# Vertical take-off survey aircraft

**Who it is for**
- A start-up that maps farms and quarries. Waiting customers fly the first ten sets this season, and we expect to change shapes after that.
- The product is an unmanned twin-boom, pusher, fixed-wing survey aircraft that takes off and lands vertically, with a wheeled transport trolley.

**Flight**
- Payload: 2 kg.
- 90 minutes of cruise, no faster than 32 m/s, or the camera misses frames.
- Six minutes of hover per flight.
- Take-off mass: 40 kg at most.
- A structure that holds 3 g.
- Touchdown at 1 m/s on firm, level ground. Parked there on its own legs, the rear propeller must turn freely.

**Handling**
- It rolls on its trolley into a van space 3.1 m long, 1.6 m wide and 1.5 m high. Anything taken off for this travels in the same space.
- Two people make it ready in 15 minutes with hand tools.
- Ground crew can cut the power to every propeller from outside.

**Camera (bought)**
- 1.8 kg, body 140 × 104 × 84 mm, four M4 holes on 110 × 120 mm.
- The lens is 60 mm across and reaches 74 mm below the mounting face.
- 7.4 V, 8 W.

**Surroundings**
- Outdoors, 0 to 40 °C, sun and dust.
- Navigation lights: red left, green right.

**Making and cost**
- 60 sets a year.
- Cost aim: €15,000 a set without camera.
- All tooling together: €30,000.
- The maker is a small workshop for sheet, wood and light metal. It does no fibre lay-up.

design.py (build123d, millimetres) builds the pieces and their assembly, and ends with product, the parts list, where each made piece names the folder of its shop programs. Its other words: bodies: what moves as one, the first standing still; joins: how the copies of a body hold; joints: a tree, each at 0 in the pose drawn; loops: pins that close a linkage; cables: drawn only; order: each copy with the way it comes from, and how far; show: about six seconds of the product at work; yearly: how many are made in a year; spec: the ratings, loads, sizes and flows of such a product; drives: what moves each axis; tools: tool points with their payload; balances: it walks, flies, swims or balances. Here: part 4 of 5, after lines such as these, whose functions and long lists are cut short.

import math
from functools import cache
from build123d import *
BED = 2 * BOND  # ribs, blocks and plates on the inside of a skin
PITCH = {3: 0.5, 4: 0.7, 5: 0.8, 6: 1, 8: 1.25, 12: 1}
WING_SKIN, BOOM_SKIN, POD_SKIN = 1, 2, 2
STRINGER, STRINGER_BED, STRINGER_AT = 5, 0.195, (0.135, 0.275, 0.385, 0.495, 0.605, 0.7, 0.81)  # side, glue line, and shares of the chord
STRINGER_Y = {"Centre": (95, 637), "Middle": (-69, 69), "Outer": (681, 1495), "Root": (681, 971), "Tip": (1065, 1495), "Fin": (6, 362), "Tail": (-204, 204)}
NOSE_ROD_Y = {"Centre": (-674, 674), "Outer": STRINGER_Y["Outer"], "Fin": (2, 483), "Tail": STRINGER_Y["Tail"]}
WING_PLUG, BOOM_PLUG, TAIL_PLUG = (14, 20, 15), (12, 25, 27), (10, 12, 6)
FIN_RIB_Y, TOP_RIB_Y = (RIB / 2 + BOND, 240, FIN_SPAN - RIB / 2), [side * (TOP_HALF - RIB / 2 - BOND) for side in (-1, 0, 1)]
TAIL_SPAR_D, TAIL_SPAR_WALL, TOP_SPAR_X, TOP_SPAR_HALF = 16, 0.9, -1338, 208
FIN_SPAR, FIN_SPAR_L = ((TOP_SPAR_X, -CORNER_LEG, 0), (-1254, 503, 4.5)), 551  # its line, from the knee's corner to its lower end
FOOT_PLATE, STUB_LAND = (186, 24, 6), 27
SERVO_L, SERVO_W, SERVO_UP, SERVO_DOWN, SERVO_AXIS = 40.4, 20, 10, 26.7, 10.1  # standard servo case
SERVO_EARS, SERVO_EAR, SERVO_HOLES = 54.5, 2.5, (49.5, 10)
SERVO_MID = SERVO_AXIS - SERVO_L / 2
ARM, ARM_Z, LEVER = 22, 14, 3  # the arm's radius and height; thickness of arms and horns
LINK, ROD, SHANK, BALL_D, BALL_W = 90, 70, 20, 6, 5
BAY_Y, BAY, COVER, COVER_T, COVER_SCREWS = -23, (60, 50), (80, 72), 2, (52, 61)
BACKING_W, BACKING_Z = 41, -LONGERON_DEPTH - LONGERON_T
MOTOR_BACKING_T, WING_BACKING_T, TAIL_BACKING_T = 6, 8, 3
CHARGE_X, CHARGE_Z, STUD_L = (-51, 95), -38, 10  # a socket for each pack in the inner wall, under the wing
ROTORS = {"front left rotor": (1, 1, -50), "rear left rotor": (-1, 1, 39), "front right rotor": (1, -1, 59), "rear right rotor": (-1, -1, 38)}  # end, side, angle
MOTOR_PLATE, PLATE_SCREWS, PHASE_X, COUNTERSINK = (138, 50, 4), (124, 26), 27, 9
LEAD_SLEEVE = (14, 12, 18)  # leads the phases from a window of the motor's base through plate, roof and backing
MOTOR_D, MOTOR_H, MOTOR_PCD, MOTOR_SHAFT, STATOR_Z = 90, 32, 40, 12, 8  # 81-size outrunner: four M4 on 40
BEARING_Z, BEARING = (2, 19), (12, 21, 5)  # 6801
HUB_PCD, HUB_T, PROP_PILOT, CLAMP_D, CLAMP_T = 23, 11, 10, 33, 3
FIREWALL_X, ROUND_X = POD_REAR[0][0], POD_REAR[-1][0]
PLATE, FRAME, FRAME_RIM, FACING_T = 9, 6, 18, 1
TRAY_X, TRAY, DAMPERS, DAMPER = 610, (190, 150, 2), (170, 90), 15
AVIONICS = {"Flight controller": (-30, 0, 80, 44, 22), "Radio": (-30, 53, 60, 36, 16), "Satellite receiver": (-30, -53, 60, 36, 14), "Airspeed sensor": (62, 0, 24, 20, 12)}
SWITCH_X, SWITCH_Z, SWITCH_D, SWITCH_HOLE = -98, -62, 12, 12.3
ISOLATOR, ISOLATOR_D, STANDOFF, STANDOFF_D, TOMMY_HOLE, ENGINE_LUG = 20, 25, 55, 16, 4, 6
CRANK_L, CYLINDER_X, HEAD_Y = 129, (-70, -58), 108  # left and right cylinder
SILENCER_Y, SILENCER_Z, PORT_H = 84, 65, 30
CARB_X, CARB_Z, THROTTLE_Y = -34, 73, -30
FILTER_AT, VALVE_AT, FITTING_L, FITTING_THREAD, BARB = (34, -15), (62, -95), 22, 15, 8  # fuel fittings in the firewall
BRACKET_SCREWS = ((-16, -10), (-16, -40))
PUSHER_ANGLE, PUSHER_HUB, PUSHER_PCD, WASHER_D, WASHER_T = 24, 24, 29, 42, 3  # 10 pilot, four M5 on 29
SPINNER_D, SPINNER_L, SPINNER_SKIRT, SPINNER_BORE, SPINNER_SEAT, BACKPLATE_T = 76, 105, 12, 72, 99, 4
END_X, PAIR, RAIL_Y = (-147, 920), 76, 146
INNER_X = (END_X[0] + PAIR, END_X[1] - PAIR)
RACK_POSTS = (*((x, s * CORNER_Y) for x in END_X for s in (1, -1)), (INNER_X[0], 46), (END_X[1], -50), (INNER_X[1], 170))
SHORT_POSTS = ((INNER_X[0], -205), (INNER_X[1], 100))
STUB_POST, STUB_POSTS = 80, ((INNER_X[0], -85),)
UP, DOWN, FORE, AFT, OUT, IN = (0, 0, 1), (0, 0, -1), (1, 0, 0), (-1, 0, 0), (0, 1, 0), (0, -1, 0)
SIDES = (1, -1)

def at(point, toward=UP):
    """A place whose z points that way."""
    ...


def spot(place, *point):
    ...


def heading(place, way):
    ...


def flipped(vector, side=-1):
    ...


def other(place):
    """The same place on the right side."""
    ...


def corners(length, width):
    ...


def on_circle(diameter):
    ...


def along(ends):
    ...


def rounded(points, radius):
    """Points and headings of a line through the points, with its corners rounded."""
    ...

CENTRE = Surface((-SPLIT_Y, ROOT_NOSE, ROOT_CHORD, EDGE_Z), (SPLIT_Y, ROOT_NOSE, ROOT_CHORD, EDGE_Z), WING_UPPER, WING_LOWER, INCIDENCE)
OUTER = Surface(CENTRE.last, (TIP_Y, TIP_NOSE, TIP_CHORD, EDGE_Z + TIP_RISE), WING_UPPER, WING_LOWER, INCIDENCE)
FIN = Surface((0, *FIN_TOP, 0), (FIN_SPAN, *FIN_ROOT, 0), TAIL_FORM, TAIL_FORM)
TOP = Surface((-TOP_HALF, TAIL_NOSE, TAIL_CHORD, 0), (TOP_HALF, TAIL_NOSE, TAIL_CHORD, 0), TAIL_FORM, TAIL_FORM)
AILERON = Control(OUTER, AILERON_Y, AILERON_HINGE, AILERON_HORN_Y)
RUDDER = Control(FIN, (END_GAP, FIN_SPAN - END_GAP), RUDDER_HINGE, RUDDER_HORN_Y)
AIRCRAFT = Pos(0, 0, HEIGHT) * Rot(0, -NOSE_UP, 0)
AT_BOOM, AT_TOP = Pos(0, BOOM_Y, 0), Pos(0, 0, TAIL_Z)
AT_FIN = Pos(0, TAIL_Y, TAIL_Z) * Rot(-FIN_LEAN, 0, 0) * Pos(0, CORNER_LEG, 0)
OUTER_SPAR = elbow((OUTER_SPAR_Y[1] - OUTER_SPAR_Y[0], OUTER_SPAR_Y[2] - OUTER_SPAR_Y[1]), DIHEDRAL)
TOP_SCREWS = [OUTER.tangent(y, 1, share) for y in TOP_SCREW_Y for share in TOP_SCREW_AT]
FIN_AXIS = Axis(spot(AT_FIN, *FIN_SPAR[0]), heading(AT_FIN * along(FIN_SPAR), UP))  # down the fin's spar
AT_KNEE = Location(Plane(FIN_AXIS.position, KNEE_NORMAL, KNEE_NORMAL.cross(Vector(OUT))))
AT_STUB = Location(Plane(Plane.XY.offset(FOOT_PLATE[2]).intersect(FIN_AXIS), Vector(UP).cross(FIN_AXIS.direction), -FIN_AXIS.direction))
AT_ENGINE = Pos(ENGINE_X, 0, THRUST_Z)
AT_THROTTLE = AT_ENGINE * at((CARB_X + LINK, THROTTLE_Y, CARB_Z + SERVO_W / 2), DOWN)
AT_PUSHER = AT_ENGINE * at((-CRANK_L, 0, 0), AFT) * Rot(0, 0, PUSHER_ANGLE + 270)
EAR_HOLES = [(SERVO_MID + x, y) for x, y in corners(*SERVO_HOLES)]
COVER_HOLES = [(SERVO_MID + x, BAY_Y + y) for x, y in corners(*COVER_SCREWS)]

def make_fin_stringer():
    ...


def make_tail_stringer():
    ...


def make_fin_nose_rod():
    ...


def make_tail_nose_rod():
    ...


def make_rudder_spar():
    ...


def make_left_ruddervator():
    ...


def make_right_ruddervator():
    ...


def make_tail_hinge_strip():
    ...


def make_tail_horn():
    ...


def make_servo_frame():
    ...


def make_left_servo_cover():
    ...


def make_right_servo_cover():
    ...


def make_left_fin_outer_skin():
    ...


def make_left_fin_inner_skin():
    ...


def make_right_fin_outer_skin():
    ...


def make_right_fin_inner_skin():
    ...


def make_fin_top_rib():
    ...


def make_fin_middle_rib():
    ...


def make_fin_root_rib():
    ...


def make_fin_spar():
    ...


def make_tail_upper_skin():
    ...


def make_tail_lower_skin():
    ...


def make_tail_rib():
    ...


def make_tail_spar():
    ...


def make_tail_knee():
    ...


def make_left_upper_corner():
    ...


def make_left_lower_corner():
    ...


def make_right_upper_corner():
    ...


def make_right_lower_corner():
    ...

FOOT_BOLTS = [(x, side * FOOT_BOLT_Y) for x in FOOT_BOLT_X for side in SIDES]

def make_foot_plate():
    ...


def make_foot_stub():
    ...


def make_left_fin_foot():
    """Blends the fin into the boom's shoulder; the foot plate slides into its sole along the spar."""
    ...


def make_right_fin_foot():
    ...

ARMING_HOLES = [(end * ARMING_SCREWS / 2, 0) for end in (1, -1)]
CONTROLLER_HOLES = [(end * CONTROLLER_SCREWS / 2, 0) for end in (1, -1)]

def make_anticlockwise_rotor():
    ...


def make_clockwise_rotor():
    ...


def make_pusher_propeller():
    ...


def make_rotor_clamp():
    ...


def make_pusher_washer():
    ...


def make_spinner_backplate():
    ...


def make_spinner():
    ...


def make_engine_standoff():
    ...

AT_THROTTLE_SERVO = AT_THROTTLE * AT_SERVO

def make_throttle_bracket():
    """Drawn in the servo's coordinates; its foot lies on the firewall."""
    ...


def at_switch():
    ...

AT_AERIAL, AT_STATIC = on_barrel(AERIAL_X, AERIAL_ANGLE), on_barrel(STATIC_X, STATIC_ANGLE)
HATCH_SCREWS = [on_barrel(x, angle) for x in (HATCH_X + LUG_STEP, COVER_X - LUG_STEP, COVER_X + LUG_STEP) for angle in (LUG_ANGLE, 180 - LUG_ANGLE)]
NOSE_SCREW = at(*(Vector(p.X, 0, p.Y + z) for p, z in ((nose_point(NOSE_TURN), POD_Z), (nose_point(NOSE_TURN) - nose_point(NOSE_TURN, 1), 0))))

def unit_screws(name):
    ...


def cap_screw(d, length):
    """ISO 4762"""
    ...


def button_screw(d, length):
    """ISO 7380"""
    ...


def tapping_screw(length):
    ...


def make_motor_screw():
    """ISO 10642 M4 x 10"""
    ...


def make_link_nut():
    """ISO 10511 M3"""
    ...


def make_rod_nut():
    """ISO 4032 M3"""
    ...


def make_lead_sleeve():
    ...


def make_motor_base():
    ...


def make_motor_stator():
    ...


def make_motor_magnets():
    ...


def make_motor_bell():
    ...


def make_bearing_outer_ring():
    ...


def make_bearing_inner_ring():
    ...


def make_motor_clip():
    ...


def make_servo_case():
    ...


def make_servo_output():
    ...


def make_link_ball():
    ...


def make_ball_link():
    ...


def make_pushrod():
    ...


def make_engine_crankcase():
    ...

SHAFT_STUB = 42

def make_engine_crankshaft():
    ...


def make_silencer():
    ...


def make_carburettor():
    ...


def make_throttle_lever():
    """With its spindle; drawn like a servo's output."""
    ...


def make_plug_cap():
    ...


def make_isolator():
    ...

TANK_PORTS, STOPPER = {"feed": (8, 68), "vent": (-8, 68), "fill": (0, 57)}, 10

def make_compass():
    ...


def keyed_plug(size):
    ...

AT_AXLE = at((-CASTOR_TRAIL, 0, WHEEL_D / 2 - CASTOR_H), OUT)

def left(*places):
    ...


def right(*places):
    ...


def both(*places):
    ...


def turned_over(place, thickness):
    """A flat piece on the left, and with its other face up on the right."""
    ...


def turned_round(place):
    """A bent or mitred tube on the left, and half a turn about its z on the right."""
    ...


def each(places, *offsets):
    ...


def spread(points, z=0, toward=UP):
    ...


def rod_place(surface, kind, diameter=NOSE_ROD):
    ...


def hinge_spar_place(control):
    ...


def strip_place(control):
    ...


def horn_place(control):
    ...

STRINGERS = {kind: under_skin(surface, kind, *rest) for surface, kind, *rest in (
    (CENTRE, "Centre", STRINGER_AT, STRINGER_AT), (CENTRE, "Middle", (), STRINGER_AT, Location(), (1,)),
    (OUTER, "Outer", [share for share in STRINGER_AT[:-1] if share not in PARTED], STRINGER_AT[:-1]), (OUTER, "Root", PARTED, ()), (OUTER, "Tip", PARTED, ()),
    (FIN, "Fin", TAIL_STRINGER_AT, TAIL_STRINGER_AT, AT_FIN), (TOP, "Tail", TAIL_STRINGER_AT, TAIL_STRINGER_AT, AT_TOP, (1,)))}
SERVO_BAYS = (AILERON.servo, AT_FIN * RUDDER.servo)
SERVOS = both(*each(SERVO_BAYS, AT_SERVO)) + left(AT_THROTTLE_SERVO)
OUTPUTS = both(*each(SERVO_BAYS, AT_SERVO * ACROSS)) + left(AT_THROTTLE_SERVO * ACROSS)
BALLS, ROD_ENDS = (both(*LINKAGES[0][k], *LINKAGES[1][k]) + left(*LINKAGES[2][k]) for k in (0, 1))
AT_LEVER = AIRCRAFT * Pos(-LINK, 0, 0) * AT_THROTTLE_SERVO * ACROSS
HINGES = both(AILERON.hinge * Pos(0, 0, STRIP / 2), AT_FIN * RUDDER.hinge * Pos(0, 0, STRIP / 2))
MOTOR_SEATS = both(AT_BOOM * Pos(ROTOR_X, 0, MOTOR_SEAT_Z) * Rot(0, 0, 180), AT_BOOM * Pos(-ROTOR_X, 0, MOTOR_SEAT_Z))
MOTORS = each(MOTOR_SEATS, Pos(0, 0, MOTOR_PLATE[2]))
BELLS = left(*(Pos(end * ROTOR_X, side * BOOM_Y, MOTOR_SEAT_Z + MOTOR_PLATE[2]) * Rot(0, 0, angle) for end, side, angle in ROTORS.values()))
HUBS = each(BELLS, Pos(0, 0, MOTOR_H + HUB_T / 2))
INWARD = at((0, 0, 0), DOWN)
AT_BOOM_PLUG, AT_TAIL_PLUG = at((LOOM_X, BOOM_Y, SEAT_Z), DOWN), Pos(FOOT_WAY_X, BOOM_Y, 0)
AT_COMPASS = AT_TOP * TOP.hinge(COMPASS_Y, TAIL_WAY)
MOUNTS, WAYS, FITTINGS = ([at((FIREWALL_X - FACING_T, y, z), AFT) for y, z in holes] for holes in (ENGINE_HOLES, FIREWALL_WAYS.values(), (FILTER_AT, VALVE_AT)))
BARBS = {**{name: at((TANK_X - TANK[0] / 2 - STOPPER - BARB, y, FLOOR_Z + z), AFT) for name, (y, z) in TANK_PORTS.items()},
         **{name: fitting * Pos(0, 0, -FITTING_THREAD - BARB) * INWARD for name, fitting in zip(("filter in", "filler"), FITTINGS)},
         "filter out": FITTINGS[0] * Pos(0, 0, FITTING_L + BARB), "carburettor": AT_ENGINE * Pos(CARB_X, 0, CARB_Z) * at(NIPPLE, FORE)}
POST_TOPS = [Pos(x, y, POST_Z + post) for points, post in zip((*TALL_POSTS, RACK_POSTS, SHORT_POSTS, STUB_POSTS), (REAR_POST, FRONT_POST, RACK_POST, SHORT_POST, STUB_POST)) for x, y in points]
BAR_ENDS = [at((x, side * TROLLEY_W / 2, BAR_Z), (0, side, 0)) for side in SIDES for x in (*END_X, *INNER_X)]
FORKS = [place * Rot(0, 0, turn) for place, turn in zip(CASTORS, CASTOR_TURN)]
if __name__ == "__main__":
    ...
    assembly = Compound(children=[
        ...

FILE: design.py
        *[place * Pos(PHASE_X, 0, -LEAD_SLEEVE[2]) * make_lead_sleeve() for place in MOTORS],  # Lead sleeve
        *[place * button_screw(4, 16) for place in each(MOTOR_SEATS, *spread(corners(*PLATE_SCREWS), MOTOR_PLATE[2]))],  # Motor plate screw
        *[place * make_motor_screw() for place in each(MOTOR_SEATS, *spread(on_circle(MOTOR_PCD), 0, DOWN))],  # Motor screw
        *[place * make_motor_base() for place in MOTORS],  # Motor base
        *[place * make_motor_stator() for place in MOTORS],  # Motor stator
        *[place * Pos(0, 0, z) * make_bearing_outer_ring() for place in MOTORS for z in BEARING_Z],  # Bearing outer ring
        *[place * Pos(0, 0, z) * make_bearing_inner_ring() for place in BELLS for z in BEARING_Z],  # Bearing inner ring
        *[place * make_motor_bell() for place in BELLS],  # Motor bell
        *[place * make_motor_magnets() for place in BELLS],  # Motor magnets
        *[place * Pos(0, 0, BEARING_Z[0] - 1) * make_motor_clip() for place in BELLS],  # Motor clip
        *[HUBS[k] * make_clockwise_rotor() for k in (0, 3)],  # Clockwise rotor
        *[HUBS[k] * make_anticlockwise_rotor() for k in (1, 2)],  # Anticlockwise rotor
        *[place * Pos(0, 0, HUB_T / 2) * make_rotor_clamp() for place in HUBS],  # Rotor clamp
        *[place * cap_screw(3, 20) for place in each(HUBS, *spread(on_circle(HUB_PCD), HUB_T / 2 + CLAMP_T))],  # Rotor screw

        AIRCRAFT * AT_BOOM * make_left_fin_foot(),  # Left fin foot-1
        AIRCRAFT * other(AT_BOOM) * make_right_fin_foot(),  # Right fin foot-1
        *[place * make_foot_plate() for place in turned_over(AT_BOOM, FOOT_PLATE[2])],  # Foot plate
        *[place * make_foot_stub() for place in turned_round(AT_STUB)],  # Foot stub
        *[place * cap_screw(4, 12) for place in both(*each([AT_BOOM], *spread(FOOT_BOLTS, BACKING_Z - TAIL_BACKING_T, DOWN)))],  # Foot screw
        *[place * keyed_plug(TAIL_PLUG) for place in both(AT_TAIL_PLUG)],  # Tail plug
        AIRCRAFT * AT_FIN * make_left_fin_outer_skin(),  # Left fin outer skin-1
        AIRCRAFT * AT_FIN * make_left_fin_inner_skin(),  # Left fin inner skin-1
        AIRCRAFT * other(AT_FIN) * make_right_fin_outer_skin(),  # Right fin outer skin-1
        AIRCRAFT * other(AT_FIN) * make_right_fin_inner_skin(),  # Right fin inner skin-1
        *[place * make_fin_top_rib() for place in both(AT_FIN * Pos(0, FIN_RIB_Y[0], 0))],  # Fin top rib
        *[place * make_fin_middle_rib() for place in both(AT_FIN * Pos(0, FIN_RIB_Y[1], 0))],  # Fin middle rib
        *[place * make_fin_root_rib() for place in both(AT_FIN * Pos(0, FIN_RIB_Y[2], 0))],  # Fin root rib
        *[place * make_fin_spar() for place in both(AT_FIN * along(FIN_SPAR[::-1]))],  # Fin spar
        *[place * make_fin_stringer() for *_, place in STRINGERS["Fin"]],  # Fin stringer
        *[place * make_fin_nose_rod() for place in both(AT_FIN * rod_place(FIN, "Fin"))],  # Fin nose rod
        *[place * make_rudder_spar() for place in both(AT_FIN * hinge_spar_place(RUDDER))],  # Rudder spar
        AIRCRAFT * AT_FIN * RUDDER.hinge * make_left_ruddervator(),  # Left ruddervator-1
        AIRCRAFT * other(AT_FIN * RUDDER.hinge) * make_right_ruddervator(),  # Right ruddervator-1
        *[place * make_tail_hinge_strip() for place in both(AT_FIN * strip_place(RUDDER))],  # Tail hinge strip
        *[place * make_tail_horn() for place in both(AT_FIN * horn_place(RUDDER))],  # Tail horn
        *[place * make_tail_knee() for place in turned_round(AT_KNEE)],  # Tail knee
        AIRCRAFT * AT_TOP * make_left_upper_corner(),  # Left upper corner-1
        AIRCRAFT * AT_TOP * make_left_lower_corner(),  # Left lower corner-1
        AIRCRAFT * AT_TOP * make_right_upper_corner(),  # Right upper corner-1
        AIRCRAFT * AT_TOP * make_right_lower_corner(),  # Right lower corner-1
        AIRCRAFT * AT_TOP * make_tail_upper_skin(),  # Tail upper skin-1
        AIRCRAFT * AT_TOP * make_tail_lower_skin(),  # Tail lower skin-1
        *[AIRCRAFT * AT_TOP * Pos(0, y, 0) * make_tail_rib() for y in TOP_RIB_Y],  # Tail rib
        AIRCRAFT * AT_TOP * at((TOP_SPAR_X, -TOP_SPAR_HALF, 0), OUT) * make_tail_spar(),  # Tail spar-1
        *[place * make_tail_stringer() for *_, place in STRINGERS["Tail"]],  # Tail stringer
        AIRCRAFT * AT_TOP * rod_place(TOP, "Tail") * make_tail_nose_rod(),  # Tail nose rod-1
        AIRCRAFT * AT_COMPASS * make_compass(),  # Compass-1

        *[place * make_servo_frame() for place in both(*each(SERVO_BAYS, Pos(SERVO_MID, BAY_Y, WING_SKIN + BED)))],  # Servo frame
        *[place * make_left_servo_cover() for place in left(*SERVO_BAYS)],  # Left servo cover
        *[place * make_right_servo_cover() for place in right(*SERVO_BAYS)],  # Right servo cover
        *[place * tapping_screw(9.5) for place in both(*each(SERVO_BAYS, *spread(COVER_HOLES, -COVER_T, DOWN)))],  # Cover screw
        *[place * make_servo_case() for place in SERVOS],  # Servo case
        *[place * make_servo_output() for place in OUTPUTS],  # Servo output
        *[place * tapping_screw(9.5) for place in each(SERVOS, *spread(EAR_HOLES, SERVO_EAR))],  # Servo screw
        *[place * make_link_ball() for place in BALLS],  # Link ball
        *[place * Pos(0, 0, BALL_W / 2) * button_screw(3, 12) for place in BALLS],  # Link screw
        *[place * Pos(0, 0, -BALL_W / 2 - LEVER) * INWARD * make_link_nut() for place in BALLS],  # Link nut
        *[place * make_ball_link() for place in ROD_ENDS],  # Ball link
        *[place * at(((LINK + ROD) / 2, 0, 0), FORE) * make_pushrod() for place in ROD_ENDS[::2]],  # Pushrod
        *[place * at((SHANK, 0, 0), FORE) * make_rod_nut() for place in ROD_ENDS],  # Rod nut
        AIRCRAFT * AT_THROTTLE_SERVO * make_throttle_bracket(),  # Throttle bracket-1
        *[AIRCRAFT * at((FIREWALL_X - FACING_T - 3, y, z), AFT) * tapping_screw(13) for y, z in BRACKET_SCREWS],  # Bracket screw

        *[place * make_isolator() for place in left(*MOUNTS)],  # Isolator
        *[place * Pos(0, 0, ISOLATOR) * make_engine_standoff() for place in left(*MOUNTS)],  # Engine standoff
        *[place * Pos(0, 0, ISOLATOR + STANDOFF + ENGINE_LUG) * cap_screw(6, 20) for place in left(*MOUNTS)],  # Engine bolt
        AIRCRAFT * AT_ENGINE * make_engine_crankcase(),  # Engine crankcase-1
        AIRCRAFT * AT_PUSHER * make_engine_crankshaft(),  # Engine crankshaft-1
        *[AIRCRAFT * AT_ENGINE * Pos(x, side * SILENCER_Y, PORT_H) * Rot(0, 0, 90 + side * 90) * make_silencer() for x, side in zip(CYLINDER_X, SIDES)],  # Silencer
        *[AIRCRAFT * AT_ENGINE * at((x, side * HEAD_Y, 0), (0, side, 0)) * make_plug_cap() for x, side in zip(CYLINDER_X, SIDES)],  # Plug cap
        AIRCRAFT * AT_ENGINE * Pos(CARB_X, 0, CARB_Z) * make_carburettor(),  # Carburettor-1
        AT_LEVER * make_throttle_lever(),  # Throttle lever-1
        AIRCRAFT * AT_PUSHER * make_spinner_backplate(),  # Spinner backplate-1
        AIRCRAFT * AT_PUSHER * at((0, 0, BACKPLATE_T + PUSHER_HUB / 2), DOWN) * make_pusher_propeller(),  # Pusher propeller-1
        AIRCRAFT * AT_PUSHER * Pos(0, 0, BACKPLATE_T + PUSHER_HUB) * make_pusher_washer(),  # Pusher washer-1
        *[AIRCRAFT * AT_PUSHER * place * cap_screw(5, 40) for place in spread(on_circle(PUSHER_PCD), BACKPLATE_T + PUSHER_HUB + WASHER_T)],  # Pusher bolt
        AIRCRAFT * AT_PUSHER * Pos(0, 0, BACKPLATE_T / 2) * make_spinner(),  # Spinner-1
        AIRCRAFT * AT_PUSHER * Pos(0, 0, BACKPLATE_T / 2 + SPINNER_SEAT) * cap_screw(5, 70),  # Spinner screw-1
    ])


# ================================================================ list of pieces
GREY, RED, BLACK = "#9fb1c6 paint", "#c8321a paint", "black plastic"  # two-pack polyurethane, which keeps sun and petrol off the ABS
ALUMINIUM, HARD_ALUMINIUM = "aluminium 6061-T6", "aluminium 7075-T6"


def handed(*names):
    return [f"{hand} {name}" for name in names for hand in ("Left", "Right")]


def made(material, finish, *names, **more):
    return {name: {"folder": name.lower().replace(" ", "_"), "material": material, "finish": finish, **more} for name in names}


def bought(name, material, finish, grams, *threads):
    return {"bought": name, "material": material, "finish": finish, "grams": grams, **({"threads": list(threads)} if threads else {})}


def thread(d, start, end, male=False):
    return {"male": male, "d": d, "pitch": PITCH[d], "from": list(start), "to": list(end)}


def tapped(d, holes, start, end):
    return [thread(d, (x, y, start), (x, y, end)) for x, y in holes]


def on_tray(name, what, finish, grams):
    x, y = AVIONICS[name][:2]
    return bought(what, "aluminium", finish, grams, *tapped(3, [(a - x, b - y) for a, b in unit_screws(name)], 0, 6))


MOTOR = "brushless outrunner motor 8115, 110 KV, 44.4 V, 2.8 kW peak"
ENGINE = "two-stroke petrol engine, opposed twin, 60 cc, 4.5 kW, with carburettor, silencers and pickup"
SERVO = "hobby servo standard 65 g, digital, metal gears, 7.4 V, 3.2 N m, with eyelets and 22 mm arm"
CASTOR = "braked swivel castor, grey rubber wheel 100 x 32, bolt holes 80 x 60, 70 kg"
BALL_LINK, ARMING_SET = "ball link M3", "anti-spark panel connector 150 A with loop plug"
CONNECTORS = {"Wing": "4 pins, 14 mm", "Boom": "10 pins, 12 mm, side entry", "Tail": "6 pins, 10 mm"}
SWITCH = "latching push switch 12 mm, sealed IP67, 24 V 5 A"
STUD = thread(SWITCH_D, (0, 0, 0), (0, 0, -STUD_L), True)

PIECES = {
    **made("mild steel S235", RED, "Cross bar", "Long rail", "Short rail", "Castor seat", "Rear post", "Front post", "Rack post", "Short post", "Stub post", "Socket post", "Cradle bar"),
    **made("foam", "#c98a1e plastic", "Rear cradle pad", "Front cradle pad", "Post pad"),
    **made("ABS", GREY, *handed("pod half", "upper skin", "lower skin", "boom outer half", "boom inner half", "fin outer skin", "fin inner skin"),
           "Hatch", "Nose cover", "Centre upper skin", "Centre lower skin", "Tail upper skin", "Tail lower skin"),
    **made("PETG", GREY, *handed("wing tip", "fin foot", "upper corner", "lower corner")),
    **made("PETG", "#b8651d plastic", *handed("servo cover")),
    **made("PETG", BLACK, "Hatch lug", "Nose lug", "Board carrier"),
    **made("ASA", BLACK, "Throttle bracket"),
    **made("plywood", "plywood", "Firewall", "Leg frame", "Spar frame", "Bulkhead", "Bay frame", "Nose frame", "Wing seat", "Nose leg frame", "Nose leg plate", "Floor", "Camera deck",
           "Centre rib", "Pod rib", "Boom rib", "Root rib", "Pin rib", "Joiner rib", "Servo rib", "Outer rib", "Tip rib", "Aileron spar", "Bay former", "Nose former", "Mid former", "Aft former",
           "Tail former", "Battery shelf", "Fin top rib", "Fin middle rib", "Fin root rib", "Rudder spar", "Tail rib", "Servo frame", "Screw pad"),
    **made("spruce", "spruce", "Sill", "Keel strip", "End stop", *(f"{kind} stringer" for kind in STRINGER_Y), *(f"{kind} nose rod" for kind in NOSE_ROD_Y)),
    **made("spruce", GREY, *handed("aileron", "ruddervator")),
    **made("beech", "beech", "Pod bolt block"),
    **made("beech", "#c47f3a paint", "Pusher propeller"),
    **made("fabric", "#33353a plastic", "Aileron hinge strip", "Tail hinge strip", flexible=True),
    **made(HARD_ALUMINIUM, "aluminium", "Main spar", "Joiner", "Outer spar", "Incidence pin"),
    **made(HARD_ALUMINIUM, "#1d1f1e paint", "Main leg", "Nose leg"),
    **made(ALUMINIUM, "aluminium", "Rear spar", "Fin spar", "Tail spar", "Front crush sleeve", "Boom crush sleeve", "Pod crush sleeve", "Bolt insert", "Floor insert",
           "Avionics tray", "Aileron horn", "Tail horn", "Wing backing", "Tail backing", "Motor backing", "Cooling plate frame", "Door frame", "Engine standoff",
           "Spinner backplate", "Pusher washer", "Boom saddle", "Motor plate", "Joiner nut", "Spar bush", "Roof longeron", "Keel longeron", "Roof shim",
           "Foot plate", "Foot stub", "Tail knee", "Tank door", "Main leg plate"),
    **made("FR4", "green plastic", "Power board", "Lift board"),
    **made(ALUMINIUM, GREY, "Nose cap"),
    **made(ALUMINIUM, "#121214 paint", "Cooling plate", "Battery door", "Rotor clamp", "Firewall facing"),
    **made(ALUMINIUM, "polished aluminium", "Spinner"),
    "Castor plate": bought(CASTOR, "zinc steel", "zinc steel", 295),
    "Castor fork": bought(CASTOR, "zinc steel", "zinc steel", 424),
    "Castor wheel": bought(CASTOR, "rubber", "grey", 208),
    "Motor base": bought(MOTOR, "aluminium", "black paint", 70, *tapped(4, on_circle(MOTOR_PCD), 0, 7.5)),
    "Motor stator": bought(MOTOR, "copper", "copper", 340),
    "Motor bell": bought(MOTOR, "aluminium", "black paint", 130, *tapped(3, on_circle(HUB_PCD), MOTOR_H, MOTOR_H - 7)),
    "Motor magnets": bought(MOTOR, "steel", "nickel", 65),
    "Motor clip": bought(MOTOR, "steel", "blackened steel", 0.5),
    "Bearing outer ring": bought(MOTOR, "steel", "steel", 4),
    "Bearing inner ring": bought(MOTOR, "steel", "steel", 2),
    **{f"{hand} rotor": bought(f"carbon propeller 30 x 10 inch, {hand.lower()}, balanced", "carbon fibre", "#b9bcc2 paint", 105) for hand in ("Clockwise", "Anticlockwise")},
    "Engine crankcase": bought(ENGINE, "aluminium", "#6d6f70 paint", 1020),
    "Engine crankshaft": bought(ENGINE, "steel", "aluminium", 380, *tapped(5, on_circle(PUSHER_PCD), 0, -14.5), *tapped(5, [(0, 0)], SHAFT_STUB, SHAFT_STUB - 16)),
    "Silencer": bought(ENGINE, "aluminium", "aluminium", 100),
    "Plug cap": bought(ENGINE, "steel", "dark grey paint", 30),
    "Carburettor": bought(ENGINE, "aluminium", "aluminium", 130),
    "Throttle lever": bought(ENGINE, "steel", "zinc steel", 10, *tapped(3, [(ARM, 0)], ARM_Z + LEVER, ARM_Z)),
    "Servo case": bought(SERVO, "aluminium", BLACK, 59),
    "Servo output": bought(SERVO, "aluminium", "black paint", 6, *tapped(3, [(ARM, 0)], ARM_Z + LEVER, ARM_Z)),
    "Link ball": bought(BALL_LINK, "brass", "brass", 0.6),
    "Ball link": bought(BALL_LINK, "PA6", BLACK, 0.5, thread(3, (SHANK, 0, 0), (SHANK - 12, 0, 0))),
    "Isolator": bought("rubber buffer mount 25 x 20 M6, two studs 18 mm, chloroprene", "steel", "black rubber", 31, thread(6, (0, 0, 0), (0, 0, -18), True), thread(6, (0, 0, ISOLATOR), (0, 0, ISOLATOR + 18), True)),
    "Damper": bought("silicone gel mount 15 x 15 M4, 1 N/mm, stud 6 mm and tapped hole", "steel", "black rubber", 7, thread(4, (0, 0, 0), (0, 0, -6), True), thread(4, (0, 0, DAMPER), (0, 0, DAMPER - 5))),
    "Lift pack": bought("lithium polymer battery 6S 22.2 V 8 Ah 25C, with protection, thermistor, balance lead and bullet sockets", "plastic", "#2b4f9e plastic", 1050),
    "Small pack": bought("lithium polymer battery 2S 7.4 V 5 Ah, with protection and thermistor", "plastic", "#2b4f9e plastic", 250),
    "Avionics pack": bought("lithium polymer battery 2S 7.4 V 8 Ah, with protection and thermistor", "plastic", "#2b4f9e plastic", 380),
    "Lift fuse": bought("bolt-down fuse MIDI 125 A 58 V in a covered holder", "PA6", BLACK, 35),
    "Speed controller": bought("brushless speed controller 12S 50 V 80 A, with current limit and CAN telemetry", "aluminium", "black paint", 110, *tapped(3, CONTROLLER_HOLES, 0, 6)),
    "Ignition box": bought("twin-spark CDI ignition unit 7.4 V 1 A", "aluminium", "aluminium", 150),
    "Flight controller": on_tray("Flight controller", "flight controller 5 V 2.5 W with two supply inputs, gyroscopes, accelerometers and barometer", "#d9641e plastic", 75),
    "Radio": on_tray("Radio", "telemetry and control radio 5 V 1 W, two aerial ports", BLACK, 40),
    "Satellite receiver": on_tray("Satellite receiver", "satellite navigation receiver 5 V 0.5 W", BLACK, 30),
    "Airspeed sensor": on_tray("Airspeed sensor", "differential pressure sensor 5 V", BLACK, 8),
    "Camera": bought("survey camera with lens, 7.4 V 8 W", "aluminium", "black paint", 1800),
    "Compass": bought("compass module 5 V, CAN, self-adhesive", "ABS", BLACK, 20),
    "Antenna": bought("satellite antenna 36 mm, M12 stud", "ABS", GREY, 30, STUD),
    "Radio aerial": bought("half-wave whip antenna 868 MHz, M12 stud, with coaxial lead", "ABS", BLACK, 25, STUD),
    "Charge socket": bought("sealed panel socket M12 x 1, 7 female contacts, 5 A, with cap", "PA6", BLACK, 9, STUD),
    "Master switch": bought(SWITCH, "brass", BLACK, 14, thread(12, (0, 0, 0), (0, 0, -12), True)),
    "Ignition switch": bought(SWITCH + ", red", "brass", "red plastic", 14, thread(12, (0, 0, 0), (0, 0, -12), True)),
    "Panel nut": bought("hex lock nut M12x1, 15 across flats, 2.5 high", "brass", "nickel", 1.9, thread(12, (0, 0, 0), (0, 0, 2.5))),
    "Left light": bought("LED navigation light, red, 7.4 V 1 W", "PC", "#d8281e plastic", 10),
    "Right light": bought("LED navigation light, green, 7.4 V 1 W", "PC", "#22c98a plastic", 10),
    **{f"{joint} {half}": bought(f"keyed blind-mate connector, {kind}, 5 A, {half}", "PA6", BLACK, 4) for joint, kind in CONNECTORS.items() for half in ("socket", "plug")},
    "Arming socket": bought(ARMING_SET, "PA6", BLACK, 14, *tapped(3, ARMING_HOLES, 0, -6)),
    "Arming link": bought(ARMING_SET, "PA6", "#a01420 plastic", 14),
    "Fuel tank": bought("petrol tank 3.3 l with stopper, clunk, filler pipe and vent standpipe", "HDPE", "#e8e6dc plastic", 270),
    "Fuel filter": bought("bulkhead fuel filter M12 x 1 for 3 mm hose", "aluminium", "aluminium", 12, thread(12, (0, 0, 0), (0, 0, -FITTING_THREAD), True)),
    "Filler coupling": bought("self-closing bulkhead fuelling coupling M12 x 1 for 3 mm hose", "aluminium", "aluminium", 14, thread(12, (0, 0, 0), (0, 0, -FITTING_THREAD), True)),
    "Hose clip": bought("one-ear hose clamp 5.8 to 7 mm, stainless", "stainless steel", "steel", 0.6),
    "Grommet": {**bought("rubber grommet for a 10 mm hole, 10 x 7, 1 mm panel", "rubber", "black rubber", 0.65), "flexible": True},
    "Lead sleeve": bought("rubber cable sleeve 14 x 12, cut to length", "rubber EPDM", "black rubber", 0.7),
    "Tube plug": bought("tube end plug or cap, plug for tube 20 x 20 x 1-2", "polyethylene", "#c8321a plastic", 1.8),
    "Large tube plug": bought("ribbed end plug for square tube 30 x 30 x 1.5", "polyethylene", "#c8321a plastic", 4.9),
    "Pitot tube": bought("pitot tube 6 mm", "aluminium", "aluminium", 5),
    "Static port": bought("flush static port for 3 mm hose", "aluminium", GREY, 0.4),
    "Pack strap": bought("hook-and-loop strap 25 x 250", "fabric", "black fabric", 6),
    "Tank strap": bought("hook-and-loop strap 25 x 600", "fabric", "black fabric", 14),
    "Small strap": bought("hook-and-loop strap 25 x 200", "fabric", "black fabric", 5),
    **{name: bought("elastic cord 6 mm, by the metre", "rubber", "#1f4d3d rubber", 55) for name in (*handed("wing cord"), "Nose cord")},
    "Board spacer": bought("round spacer M4 x 8, bore 4.3, outside 8, nylon", "PA6", "white plastic", 0.3),
    "Motor spacer": bought("aluminium round spacer M4 x 5, plain, outside 8", "aluminium", "aluminium", 0.48),
    "Wing screw": bought("wing screw M6 x 40, DIN 316, zinc steel", "zinc steel", "zinc steel", 16, thread(6, (0, 0, 0), (0, 0, -40), True)),
    # Machine screws and studs of the aircraft that have neither thread glue nor a lock nut carry a polyamide locking patch (DIN 267-28)
    **{name: {"bought": standard} for standard, names in {
        "ISO4017 M8x12": ["Castor bolt"], "INSERT M4x6": ["Brass insert"], "ISO7380 M4x8": ["Hatch screw"], "ISO7380 M6x16": ["Leg screw"], "ISO7380 M6x20": ["Main leg screw"],
        "ISO4762 M4x16": ["Power board screw"], "ISO7380 M4x6": ["Tray screw"], "ISO7380 M3x6": ["Avionics screw"], "ISO4762 M4x10": ["Camera screw"],
        "ISO4762 M5x12": ["Joiner screw"], "TAPPING 2.9x9.5": ["Lift board screw", "Cover screw", "Servo screw", "Skin screw", "Tank door screw", "Ignition box screw"], "TAPPING 2.9x13": ["Bracket screw"],
        "ISO7380 M4x16": ["Motor plate screw"], "ISO10642 M4x10": ["Motor screw"], "ISO4762 M3x20": ["Rotor screw"], "ISO4762 M4x12": ["Foot screw"],
        "ISO7380 M3x8": ["Panel screw", "Arming screw"], "CLINCH M3": ["Clinch nut"], "ISO10511 M3": ["Link nut"], "ISO4032 M3": ["Rod nut"],
        "ISO7380 M3x12": ["Link screw"], f"ROD M3x{ROD}": ["Pushrod"], "ISO4762 M6x20": ["Engine bolt"], "ISO4762 M5x40": ["Pusher bolt"], "ISO4762 M5x70": ["Spinner screw"],
    }.items() for name in names},
    "Black screw": {"bought": "ISO7380 M3x6", "finish": "blackened steel"},
    "Front wing bolt": {"bought": "ISO4762 M6x60", "finish": "blackened steel"},
    "Boom bolt": {"bought": "ISO4762 M6x75", "finish": "blackened steel"},
    "Rear wing bolt": {"bought": "ISO4762 M6x25", "finish": "blackened steel"},
}


# ================================================================ order of assembly and joins
HAND = {1: "Left", -1: "Right"}
JOINS = []


def copies(piece, *numbers):
    return [f"{piece}-{n}" for n in numbers or (1,)]


def run_of(piece, count, lot=0):
    """The lot-th set of so many copies."""
    return copies(piece, *range(lot * count + 1, (lot + 1) * count + 1))


def on_side(piece, side, count=1):
    return run_of(piece, count, side < 0)


def own(name, side):
    return copies(f"{HAND[side]} {name}")


def way(direction, side=1, place=Location()):
    return list(heading(AIRCRAFT, flipped(heading(place, direction), side)).normalized())


def put(names, direction=None, travel=40):
    return {"put": names, "from": list(direction), "travel": travel} if direction else {"put": names}


def carried(names, *moves):
    return {"put": names, "path": [list(heading(AIRCRAFT, move)) for move in moves]}


def aside(name, steps, direction, travel):
    return [{"group": name, "steps": steps}, put([f"@{name}"], direction, travel)]


def join(how, names, *others):
    JOINS.extend([a, b, how] for a in names for group in others for b in group)


def join_pairs(how, names, others):
    JOINS.extend([a, b, how] for a, b in zip(names, others, strict=True))


def trolley_steps():
    bar = {x: f"Cross bar-{k + 1}" for k, x in enumerate((*END_X, *INNER_X))}
    tall, pads = run_of("Rear post", 2) + run_of("Front post", 2), copies("Rear cradle pad") + copies("Front cradle pad")
    racks = run_of("Rack post", len(RACK_POSTS)) + run_of("Short post", 2) + copies("Stub post") + run_of("Socket post", 2)
    join("weld", run_of("Long rail", 2), [bar[x] for x in INNER_X])  # MIG fillets throughout
    join_pairs("weld", racks, [bar[x] for x, _ in RACK_POSTS + SHORT_POSTS + STUB_POSTS] + [bar[x] for x in END_X])
    for end in (0, 1):
        join("weld", run_of("Short rail", 2, end) + run_of("Castor seat", 2, end), [bar[END_X[end]], bar[INNER_X[end]]])
        join("weld", tall[2 * end:2 * end + 2], [bar[END_X[end]]], run_of("Cradle bar", 1, end))
    join_pairs("glue", pads + run_of("Post pad", 4), run_of("Cradle bar", 2) + tall)
    plugs = run_of("Tube plug", len(POST_TOPS + BAR_ENDS))
    tops, ends = plugs[:len(POST_TOPS)] + run_of("Large tube plug", 2), plugs[len(POST_TOPS):]
    join_pairs("press", tops + ends, tall + racks + run_of("Cross bar", 4) * 2)
    return [put(run_of("Cross bar", 4)), put(run_of("Long rail", 2) + run_of("Short rail", 4), UP), put(run_of("Castor seat", 4), DOWN), put(tall + racks, UP),
            put(run_of("Cradle bar", 2), AFT), put(pads, UP), put(run_of("Post pad", 4), UP, 200), put(tops, UP, 200), put(ends[:4], OUT), put(ends[4:], IN),
            *(put([f"Castor {part}-{n}" for part in ("plate", "fork", "wheel")], DOWN) for n in range(1, 5)),
            *({"put": run_of("Castor bolt", 16)[side > 0::2], "path": [[0, 0, -12.5], [0, 100 * side, 0]]} for side in SIDES)]


def pod_steps():
    up, down, fore, aft = (way(d) for d in (UP, DOWN, FORE, AFT))
    halves, bays, floor, wall = own("pod half", 1) + own("pod half", -1), copies("Bulkhead") + run_of("Bay frame", 2), copies("Floor"), copies("Firewall")
    frames, legs = copies("Leg frame") + copies("Spar frame"), copies("Main leg plate") + copies("Nose leg plate")
    inserts = {"Wing seat": (run_of("Bolt insert", 4), down), "Nose leg plate": (run_of("Bolt insert", 2, 2), up),
               "Firewall": (copies("Bolt insert", 7, 8, 9, 10), fore), "Floor": (run_of("Floor insert", 8), down), "Camera deck": (run_of("Floor insert", 4, 2), down)}

    def fitted(piece):
        join("glue", inserts[piece][0], copies(piece))
        return [put(copies(piece)), put(*inserts[piece], 15)]

    def shell(side):
        steps = [put(own("pod half", side)), put(on_side("Static port", side), way(UP, side, AT_STATIC))]
        for lot, (unit, place) in enumerate(((copies(switches[side]), at_switch()), (on_side("Radio aerial", side), AT_AERIAL))):
            steps += [put(unit, way(UP, side, place)), put(run_of("Panel nut", 1, 2 * lot + (side < 0)), way(DOWN, side, place))]
        return steps

    join("glue", halves[:1], halves[1:])
    join("glue", halves, wall, frames, bays, copies("Nose frame"), copies("Nose cap"), copies("Keel strip"))
    join("glue", copies("Keel strip"), frames[1:], bays[:2])
    join_pairs("glue", run_of("Static port", 2), halves)
    join("glue", floor, frames, bays, legs[1:])
    join("glue", wall, copies("Wing seat"), legs[:1], copies("Firewall facing"))
    join("glue", copies("Wing seat"), frames)
    join_pairs("glue", legs, frames[:1] + bays[2:])
    join("glue", copies("Nose leg frame"), halves, floor, legs[1:])
    join("glue", copies("Camera deck"), bays[2:], copies("Nose frame"))
    join_pairs("glue", run_of("Sill", 4) * 2, bays[:2] * 2 + bays[1:] * 2)
    join_pairs("glue", run_of("Sill", 4), sorted(halves * 2))
    lugs = run_of("Hatch lug", 6) + copies("Nose lug")
    join_pairs("glue", lugs, bays[:1] * 2 + bays[2:] * 4 + copies("Nose frame"))
    join_pairs("press", run_of("Brass insert", 7), lugs)  # knurled, and melted in
    join("snap", run_of("Grommet", 2), copies("Firewall facing"))
    join("glue", copies("Pitot tube"), copies("Nose cap"))
    switches = {1: "Master switch", -1: "Ignition switch"}
    first, studs = fitted("Floor")
    facing = [put(copies("Firewall facing"), aft), put(run_of("Grommet", 2), aft), put(copies("Fuel filter") + copies("Filler coupling"), aft), put(copies("Panel nut", 9, 10), fore, 15),
              *clip_steps("filter in", "filler")]
    return [first, put(bays[:1], aft, 420), put(frames[1:], aft, 240), put(frames[:1], aft, 20), put(bays[1:2], fore, 320), put(copies("Nose leg frame"), fore, 100),
            put(bays[2:], fore, 20), studs, put(legs[:1], aft, 30), *aside("nose leg plate", fitted("Nose leg plate"), down, 50),
            *aside("firewall", fitted("Firewall") + facing, aft, 30), *aside("wing seat", fitted("Wing seat"), up, 30), *aside("camera deck", fitted("Camera deck"), fore, 30),
            *(put(on_side("Sill", side, 2), way(OUT, side)) for side in SIDES),
            *(step for k, place in enumerate((*HATCH_SCREWS, NOSE_SCREW)) for step in (put([lugs[k]], way(UP, 1, place), 25), put(run_of("Brass insert", 1, k), way(UP, 1, place), 10))),
            put(copies("Nose frame"), fore), put(copies("Keel strip"), down),
            *(step for side in SIDES for step in aside(f"{HAND[side].lower()} pod half", shell(side), way(OUT, side), 150)),
            put(copies("Nose cap"), fore), put(copies("Pitot tube"), fore),
            put(copies("Main leg") + copies("Nose leg"), down), put(run_of("Main leg screw", 2) + run_of("Leg screw", 2), down)]


def clip_steps(*barbs):
    return [put(run_of("Hose clip", 1, list(BARBS).index(name)), way(UP, 1, BARBS[name]), 15) for name in barbs]


def equipment_steps():
    up, down = way(UP), way(DOWN)
    packs, stops = copies("Small pack") + copies("Avionics pack"), copies("End stop", 9, 10)
    join("glue", stops, copies("Floor"))
    join("tie", run_of("Tank strap", 2), copies("Fuel tank"), copies("Floor"))
    join_pairs("tie", run_of("Small strap", 2) * 2, packs + copies("Camera deck") * 2)
    tray = [put(copies("Avionics tray")), put([f"{name}-1" for name in AVIONICS], up), put(run_of("Avionics screw", 8), down)]
    return [put(stops[:1], up, 150), carried(stops[1:], (0, 0, 20), (100, 0, 0), (0, 0, 250)),
            carried(copies("Fuel tank"), (0, 0, 10), (308, 0, 0), (0, 0, 250)), {"put": run_of("Tank strap", 2), "in_place": "tied"}, *clip_steps(*TANK_PORTS),
            *(carried(names, (30, 0, 0), (0, 0, 250)) for names in (copies("Tank door"), run_of("Tank door screw", 4))),
            put(packs, up, 250), {"put": run_of("Small strap", 2), "in_place": "tied"},
            put(run_of("Board spacer", 4), up, 250), put(copies("Power board"), up, 250), put(run_of("Power board screw", 4), up, 250),
            put(run_of("Damper", 4), up, 250), *aside("avionics", tray, up, 250), put(run_of("Tray screw", 4), up, 250),
            put(copies("Camera"), up, 250), put(run_of("Camera screw", 4), up, 180)]


def stringer_steps(kind, side, faces, skins, ribs):
    """Lays the stringers of those faces into the notches of the ribs; skins are the lower one and the upper one."""
    steps = []
    for n, (hand, face, place) in enumerate(STRINGERS[kind], 1):
        if hand == side and face in faces:
            join("glue", copies(f"{kind} stringer", n), [skins[face > 0]], ribs)
            steps.append(put(copies(f"{kind} stringer", n), heading(place, UP), 20))
    return steps

def centre_wing_steps():
    up, square, under = way(UP), way((CENTRE.up.X, 0, CENTRE.up.Y)), way((-CENTRE.up.X, 0, -CENTRE.up.Y))
    pod, boom, block, rod = run_of("Pod rib", 2), run_of("Boom rib", 2), copies("Pod bolt block"), copies("Centre nose rod")
    ribs, skins, middle = run_of("Centre rib", 8) + pod + boom, copies("Centre lower skin") + copies("Centre upper skin"), run_of("Middle stringer", len(STRINGER_AT))
    sleeves = copies("Front crush sleeve", 1, 3, 2, 4) + run_of("Boom crush sleeve", 2) + run_of("Pod crush sleeve", 2)
    join("glue", skins[:1], skins[1:], block)
    join("glue", ribs, skins, copies("Main spar"), copies("Rear spar"))
    join("glue", rod, skins, ribs[:8])
    join("glue", middle, skins[1:])
    join("glue", block, pod)
    join_pairs("glue", sleeves, pod + boom * 2 + block * 2)
    join_pairs("glue", run_of("Wing socket", 2) + run_of("Boom socket", 2), copies("Centre rib", 4, 8) + boom)
    return [put(ribs), put(copies("Main spar") + copies("Rear spar"), way(OUT), 1360), put(rod, way(FORE)),
            *(step for side in SIDES for step in stringer_steps("Centre", side, SIDES, skins, on_side("Centre rib", side, 4)[:3])), put(skins[:1], under, 60), put(block, up, 60),
            *(put(on_side("Wing socket", side), way(OUT, side)) for side in SIDES), put(run_of("Boom socket", 2), way(DOWN)),
            *aside("centre upper skin", [put(skins[1:]), put(middle, under, 60)], square, 60), put(sleeves, up, 70)]


def linkage_steps(lot, axis):
    """The rod is set to length and locked in its two ball links, which are screwed to the arm and the horn."""
    balls, ends, nuts = (run_of(name, 2, lot) for name in ("Link ball", "Ball link", "Rod nut"))
    fore, away = heading(ROD_ENDS[2 * lot + 1], FORE), heading(OUTPUTS[lot], FORE)
    rod = [put(run_of("Pushrod", 1, lot)), *(put(names, fore * sense, 15) for k, sense in enumerate(SIDES) for names in ([nuts[k]], [ends[k], balls[k]]))]
    return [*aside(f"pushrod {lot + 1}", rod, axis, 15), put(run_of("Link nut", 2, lot), away, 15), put(run_of("Link screw", 2, lot), axis, 15)]


def servo_steps(side, tail):
    lot, bay = 2 * (side < 0) + tail, SERVO_BAYS[tail]
    servo = [put(run_of(f"{HAND[side]} servo cover", 1, tail)), put(run_of("Servo case", 1, lot) + run_of("Servo output", 1, lot), way(UP, side, bay)),
             put(run_of("Servo screw", 4, lot), way(OUT, side, bay))]
    return [*aside(f"servo {lot + 1}", servo, way(DOWN, side, bay), 30), put(run_of("Cover screw", 4, lot), way(DOWN, side, bay), 20), *linkage_steps(lot, way(OUT, side, bay))]


def outer_wing_steps(side):
    square, under, hinged = way((OUTER.up.X, 0, OUTER.up.Y)), way((-OUTER.up.X, 0, -OUTER.up.Y)), way(UP, side, AILERON.hinge)
    skins, flap, strip = own("lower skin", side) + own("upper skin", side), own("aileron", side), on_side("Aileron hinge strip", side)
    ribs = [on_side(f"{name} rib", side)[0] for name in ("Root", "Pin", "Joiner", "Servo", "Outer", "Tip")]
    spar, web, joiner, pin, plug, lever, rod = (on_side(name, side) for name in ("Outer spar", "Aileron spar", "Joiner", "Incidence pin", "Wing plug", "Aileron horn", "Outer nose rod"))
    frame, bushes, pads = on_side("Servo frame", side, 2)[:1], on_side("Spar bush", side, 2), on_side("Screw pad", side, 4)
    join("glue", skins[:1], skins[1:], frame)
    join("glue", ribs + rod, skins)
    join("glue", rod, ribs[1:5])
    join("glue", spar, bushes, ribs[3:])
    join("glue", web, skins, ribs[2:5])
    for piece, count in ((joiner, 3), (pin, 2), (plug, 1)):
        join("glue", piece, ribs[:count])  # they cure plugged into the centre section, which lines them up
    join("glue", joiner, bushes, on_side("Joiner nut", side))
    join("glue", own("wing tip", side), skins, ribs[-1:], own("light", side))
    join("glue", flap, strip, lever)
    join("glue", strip + pads, skins[1:])
    lower = [step for kind, held in (("Outer", ribs[1:5]), ("Root", ribs[1:3]), ("Tip", ribs[3:5])) for step in stringer_steps(kind, side, (-1,), skins, held)]
    top = [put(skins[1:]), put(pads, under), *(put([screw], way(UP, side, place), 15) for screw, place in zip(on_side("Skin screw", side, 4), TOP_SCREWS))]
    return [put(ribs), put(spar, way(-OUTER_SPAR[2], side), 840), *(put([bush], way(IN, side), 260) for bush in bushes[::-1]), put(joiner + pin + plug, way(IN, side), 260),
            put(on_side("Joiner nut", side), way(IN, side), 50), put(rod, way(FORE)), *lower, put(skins[:1], under, 60), put(frame + web, square, 60),
            *stringer_steps("Outer", side, (1,), skins, ribs[1:5]), *aside(f"{HAND[side].lower()} upper skin", top, square, 60),
            put(own("wing tip", side), way(OUT, side)), put(own("light", side), way(OUT, side)),
            put(flap, hinged), put(strip, hinged), put(lever, way(DOWN, side, AILERON.hinge)), *servo_steps(side, 0)]


def fin_steps(side):
    square, under, hinged = way(UP, side, AT_FIN), way(DOWN, side, AT_FIN), way(UP, side, AT_FIN * RUDDER.hinge)
    rootward, tipward = way(FIN_AXIS.direction, side), way(-FIN_AXIS.direction, side)
    skins, flap, strip = own("fin inner skin", side) + own("fin outer skin", side), own("ruddervator", side), on_side("Tail hinge strip", side)
    ribs = [on_side(f"Fin {name} rib", side)[0] for name in ("top", "middle", "root")]
    spar, web, lever, rod, knee, plate, stub = (on_side(name, side) for name in ("Fin spar", "Rudder spar", "Tail horn", "Fin nose rod", "Tail knee", "Foot plate", "Foot stub"))
    frame, foot, corner = on_side("Servo frame", side, 2)[1:], own("fin foot", side), own("lower corner", side) + own("upper corner", side)
    join("glue", skins[:1], skins[1:], frame)
    join("glue", ribs, skins, spar)
    join("glue", web, skins, ribs[1:2])
    join("glue", rod, skins)
    join("glue", spar, knee, stub, foot, corner)
    join("weld", stub, plate)  # a TIG fillet all round
    join("glue", plate, foot, on_side("Tail plug", side))
    join("glue", foot, skins, ribs[2:])
    join("glue", corner, ribs[:1])
    join_pairs("glue", corner + corner[:1], skins + corner[1:])
    join("glue", flap, strip, lever)
    join("glue", strip, skins[1:])
    return [put(ribs), put(spar, rootward, 560), put(rod, way(FORE)), *stringer_steps("Fin", side, SIDES, skins, ribs[1:2]), put(skins[:1], under), put(frame + web, square), put(skins[1:], square),
            put(flap, hinged), put(strip, hinged), put(lever, way(DOWN, side, AT_FIN * RUDDER.hinge)), *servo_steps(side, 1),
            put(foot, rootward), *aside(f"{HAND[side].lower()} foot plate", [put(plate), put(stub, way(UP))], rootward, 110), put(on_side("Tail plug", side), way(DOWN)),
            put(knee, tipward, 80), put(corner[:1], under), put(corner[1:], square)]


def tail_steps():
    skins, ribs, spar, rod = copies("Tail lower skin") + copies("Tail upper skin"), run_of("Tail rib", 3), copies("Tail spar"), copies("Tail nose rod")
    join("glue", skins[1:], skins[:1], copies("Compass"))
    join("glue", ribs, skins, spar, rod)
    join("glue", rod, skins)
    join("glue", spar, run_of("Tail knee", 2))
    for side, end in zip(SIDES, ribs[::-2]):
        join_pairs("glue", (own("lower corner", side) + own("upper corner", side)) * 2, skins + [end] * 2)
    return [put(ribs), put(spar, way(OUT), 440), put(rod, way(FORE)), *stringer_steps("Tail", 1, SIDES, skins, ribs), put(skins[:1], way(DOWN)), put(skins[1:], way(UP)),
            *(step for side in SIDES for step in aside(f"{HAND[side].lower()} fin", fin_steps(side), way(OUT, side), 80)), put(copies("Compass"), way(UP))]


def boom_steps(side):
    up, down, out, inward = way(UP), way(DOWN), way(OUT, side), way(IN, side)
    halves, bays = own("boom inner half", side) + own("boom outer half", side), on_side("Bay former", side, 2)
    formers = bays + [on_side(f"{name} former", side)[0] for name in ("Nose", "Mid", "Aft", "Tail")]
    longerons, shims = on_side("Roof longeron", side) + on_side("Keel longeron", side), on_side("Roof shim", side, 4)
    backings = on_side("Wing backing", side) + on_side("Tail backing", side) + on_side("Motor backing", side, 2)
    frames, shelf = on_side("Cooling plate frame", side, 2) + on_side("Door frame", side), on_side("Battery shelf", side)
    packs, straps, stops, nuts = (on_side(name, side, count) for name, count in (("Lift pack", 2), ("Pack strap", 4), ("End stop", 4), ("Clinch nut", 24)))
    plugs, fuse, saddle = on_side("Boom plug", side) + on_side("Tail socket", side), on_side("Lift fuse", side), on_side("Boom saddle", side)
    join("glue", halves[:1], halves[1:], on_side("Board carrier", side))
    join("glue", halves, longerons, formers, saddle)
    join("glue", longerons, formers)
    join("glue", longerons[:1], backings, shims)
    join("glue", halves[1:], frames)
    join("glue", shelf, bays, halves[:1], frames[2:], stops, fuse)
    join_pairs("glue", plugs, on_side("Wing backing", side) + on_side("Tail backing", side))
    join("tie", straps, shelf)
    join_pairs("tie", straps, sorted(packs * 2))
    name, outer = HAND[side].lower(), [put(halves[1:])]
    for frame, own_nuts in zip(frames, (nuts[:6], nuts[6:12], nuts[12:])):
        join("press", own_nuts, [frame])
        outer += aside(f"{frame} with nuts", [put([frame]), put(own_nuts, inward, 5)], inward, 30)
    steps = [put(halves[:1]), put(on_side("Charge socket", side, 2), inward), put(run_of("Panel nut", 2, 2 + (side < 0)), out), put(longerons, out, 60),
             put(formers + backings + on_side("Board carrier", side), out, 60), put(shelf, out, 60), put(stops, out, 60), *aside(f"{name} boom side", outer, out, 40),
             put(shims + on_side("Motor spacer", side, 8), up),
             put(saddle + plugs, up), carried(on_side("Lift board", side), (0, side * 3, 0), (-120, 0, 0), (0, side * 60, 0)), put(on_side("Lift board screw", side, 4), out, 60),
             carried(on_side("Arming socket", side), (0, -side, 0), (0, 0, 22), (0, side * 40, 0)), put(on_side("Arming screw", side, 2), out),
             put(packs + fuse, out, 60), {"put": straps, "in_place": "tied"}, put(on_side("Battery door", side), out)]
    for end in (0, 1):
        lot = 2 * (side < 0) + end
        motor = [f"Motor {part}-{lot + 1}" for part in ("base", "stator", "bell", "magnets", "clip")] + run_of("Bearing outer ring", 2, lot) + run_of("Bearing inner ring", 2, lot)
        plate, sleeve = run_of("Motor plate", 1, lot), run_of("Lead sleeve", 1, lot)
        join("glue", sleeve, plate)
        join("glue", run_of("Motor screw", 4, lot), motor[:1])  # thread glue
        join("glue", run_of("Rotor screw", 4, lot), motor[2:3])  # thread glue
        steps += aside(f"controller {lot + 1}", [put(run_of("Cooling plate", 1, lot)), put(run_of("Speed controller", 1, lot), inward), put(run_of("Black screw", 2, lot), out)], out, 30)
        steps += aside(f"motor {lot + 1}", [put(plate), put(sleeve, down), put(motor, up), put(run_of("Motor screw", 4, lot), down)], up, 30)
    return steps + [put(on_side("Panel screw", side, 24), out), put(on_side("Motor plate screw", side, 8), up, 60)]


def engine_steps():
    aft, axis = way(AFT), way(OUT, 1, AT_THROTTLE)
    engine = [f"{name}-1" for name in ("Engine crankcase", "Engine crankshaft", "Carburettor", "Throttle lever")] + run_of("Silencer", 2) + run_of("Plug cap", 2)
    return [put(copies("Throttle bracket"), aft), put(run_of("Bracket screw", 2), aft), put(copies("Servo case", 5) + copies("Servo output", 5), axis), put(run_of("Servo screw", 4, 4), axis),
            put(copies("Ignition box"), aft), put(run_of("Ignition box screw", 2), aft), put(run_of("Isolator", 4), aft), put(run_of("Engine standoff", 4), aft),
            put(engine, aft), put(run_of("Engine bolt", 4), aft, 140), *linkage_steps(4, axis), *clip_steps("filter out", "carburettor"),
            *(put(names, aft, 80) for names in (copies("Spinner backplate"), copies("Pusher propeller"), copies("Pusher washer"), run_of("Pusher bolt", 4), copies("Spinner"), copies("Spinner screw")))]


def aircraft_steps():
    up, down = way(UP), way(DOWN)
    steps = [*aside("pod", pod_steps(), UP, 450), *equipment_steps(),
             {"group": "centre wing", "steps": centre_wing_steps()}, carried(["@centre wing"], (-170, 0, 0), (0, 0, 100)),
             put(run_of("Front wing bolt", 2) + run_of("Rear wing bolt", 2), up, 90)]
    for side in SIDES:
        name = HAND[side].lower()
        steps += [*aside(f"{name} wing", outer_wing_steps(side), way(OUT, side), 270), put(on_side("Joiner screw", side), up),
                  *aside(f"{name} boom", boom_steps(side), down, 100), put(on_side("Boom bolt", side) + on_side("Wing screw", side), up, 90)]
    steps += [*aside("tail", tail_steps(), up, 60), put(run_of("Foot screw", 8), down, 60), *engine_steps(), put(copies("Nose cover"), up, 120),
              *aside("hatch", [put(copies("Hatch")), put(copies("Antenna"), up), put(copies("Panel nut", 11), down)], up, 120),
              *(put(run_of("Hatch screw", 1, k), way(UP, 1, place), 15) for k, place in enumerate((*HATCH_SCREWS, NOSE_SCREW))),
              put(BLADES, up), put(run_of("Rotor clamp", 4), up), put(run_of("Rotor screw", 16), up), *(put(on_side("Arming link", side), way(OUT, side)) for side in SIDES)]
    cords = own("wing cord", 1) + own("wing cord", -1)
    # The cords are hooked to the trolley and stretched over the aircraft
    join_pairs("tie", cords, copies("Cross bar", 3, 1))
    join("tie", cords, copies("Rear post"), copies("Centre upper skin"))
    join("tie", copies("Nose cord"), copies("Rear post", 2), copies("Front post"), copies("Hatch"))
    return steps + [{"put": [name], "in_place": "tied"} for name in cords + copies("Nose cord")]


def named_in(steps):
    return [name for step in steps for name in (named_in(step["steps"]) if "group" in step else step["put"]) if name[0] != "@"]


BLADES = ["Clockwise rotor-1", "Anticlockwise rotor-1", "Anticlockwise rotor-2", "Clockwise rotor-2"]
ORDER = trolley_steps() + aircraft_steps()

# ================================================================ axes
BODIES, JOINTS, LOOPS, DRIVES = {}, [], [], []
STALL = 3.2  # N m of a servo, which bears a third of it for good


def hinge(name, members, place, axis, on="airframe", **more):
    BODIES[name] = members
    JOINTS.append({"name": name, "type": "hinge", "on": on, "moves": name, "at": list(place.position), "axis": list(axis), **more})


def servo_axis(name, lot, members, place, axis, swing, ratio, **more):
    """A hinge that a servo works through its arm and rod."""
    near, far = zip(*(run_of(piece, 2, lot) for piece in ("Link ball", "Link screw", "Link nut")))
    output = f"Servo output-{lot + 1}"
    hinge(name, [*members, *far], place, axis, range=[-swing, swing], **more)
    hinge(f"{name} servo", [output, *near], SERVOS[lot] * Pos(0, 0, SERVO_UP), axis)
    hinge(f"{name} rod", run_of("Pushrod", 1, lot) + run_of("Ball link", 2, lot) + run_of("Rod nut", 2, lot), BALLS[2 * lot], axis, on=f"{name} servo")
    LOOPS.append({"between": [f"{name} rod", name], "at": list(BALLS[2 * lot + 1].position), "axis": list(axis)})
    DRIVES.append({"joint": name, "by": [f"Servo case-{lot + 1}", output], "rated": round(STALL / 3 * ratio, 1), "peak": round(STALL * ratio, 1), "speed": 300})


def all_axes():
    for lot, name in enumerate(ROTORS):
        turning = [f"{piece}-{lot + 1}" for piece in ("Motor bell", "Motor magnets", "Motor clip", "Rotor clamp")]
        hinge(name, turning + [BLADES[lot]] + run_of("Bearing inner ring", 2, lot) + run_of("Rotor screw", 4, lot), BELLS[lot], way(UP))
        # With 34.5 kg at take-off a rotor hovers at 3150 rpm and 3.3 N m; at 4200 rpm it lifts 150 N.
        DRIVES.append({"joint": name, "by": [f"Motor stator-{lot + 1}", turning[1]], "rated": 3.5, "peak": 6, "speed": 25200})
    spinning = [f"{piece}-1" for piece in ("Engine crankshaft", "Spinner backplate", "Pusher propeller", "Pusher washer", "Spinner", "Spinner screw")]
    hinge("pusher", spinning + run_of("Pusher bolt", 4), AIRCRAFT * AT_PUSHER, way(AFT))
    # The engine is started from outside, at the spinner. At 7500 rpm the propeller pushes 170 N at rest and 95 N at 28 m/s.
    # Parked, the blades clear the ground by 79, and in a level landing at 1 m/s by 36. The relay stops the engine before a landing; the propeller is bolted on so that compression holds it level.
    DRIVES.append({"joint": "pusher", "by": ["Engine crankcase-1", spinning[0]], "rated": 5, "peak": 6.5, "speed": 45000})
    for side in SIDES:
        for tail, (surface, kind, swing) in enumerate((("aileron", "Aileron", 20), ("ruddervator", "Tail", 25))):
            lot, strip = 2 * (side < 0) + tail, on_side(f"{kind} hinge strip", side)[0]
            servo_axis(f"{HAND[side].lower()} {surface}", lot, own(surface, side) + on_side(f"{kind} horn", side), HINGES[lot], heading(HINGES[lot], OUT),
                       swing, (AILERON, RUDDER)[tail].ball.length / ARM, flexes=strip)
    servo_axis("throttle", 4, copies("Throttle lever"), AT_LEVER, way(OUT), 37.5, 1)
    for n, fork in enumerate(FORKS, 1):
        hinge(f"castor {n}", copies("Castor fork", n), fork, UP)
        hinge(f"wheel {n}", copies("Castor wheel", n), fork * AT_AXLE, heading(fork, OUT), on=f"castor {n}")


all_axes()
MOVING = {name for members in BODIES.values() for name in members}

# ================================================================ cables and hoses
CABLES = []
LIVE, RETURN, LOOM, HOSE = "red rubber", "black rubber", "#30343a rubber", "#e0c040 rubber"  # silicone leads, FKM fuel hose
SERVO_LEAD, PHASE_LEAD, LIFT_LEAD = 3, 4, 5  # three cores of 0.34 mm2; 4 mm2; 6 mm2
PHASES = [tuple(Vector(0.6 * PHASE_LEAD, 0).rotate(Axis.Z, turn))[:2] for turn in (0, -120, 120)]  # bundled, about the middle of their sleeve


def cable(d, finish, *points, side=1):
    """A lead along straights, with its corners rounded to over three diameters."""
    points = [spot(AIRCRAFT, *flipped(p, side)) for p in points]
    CABLES.append({"d": d, "finish": finish, "through": [["airframe", list(p), list(v.normalized())] for p, v in rounded(points, 3.3 * d)]})
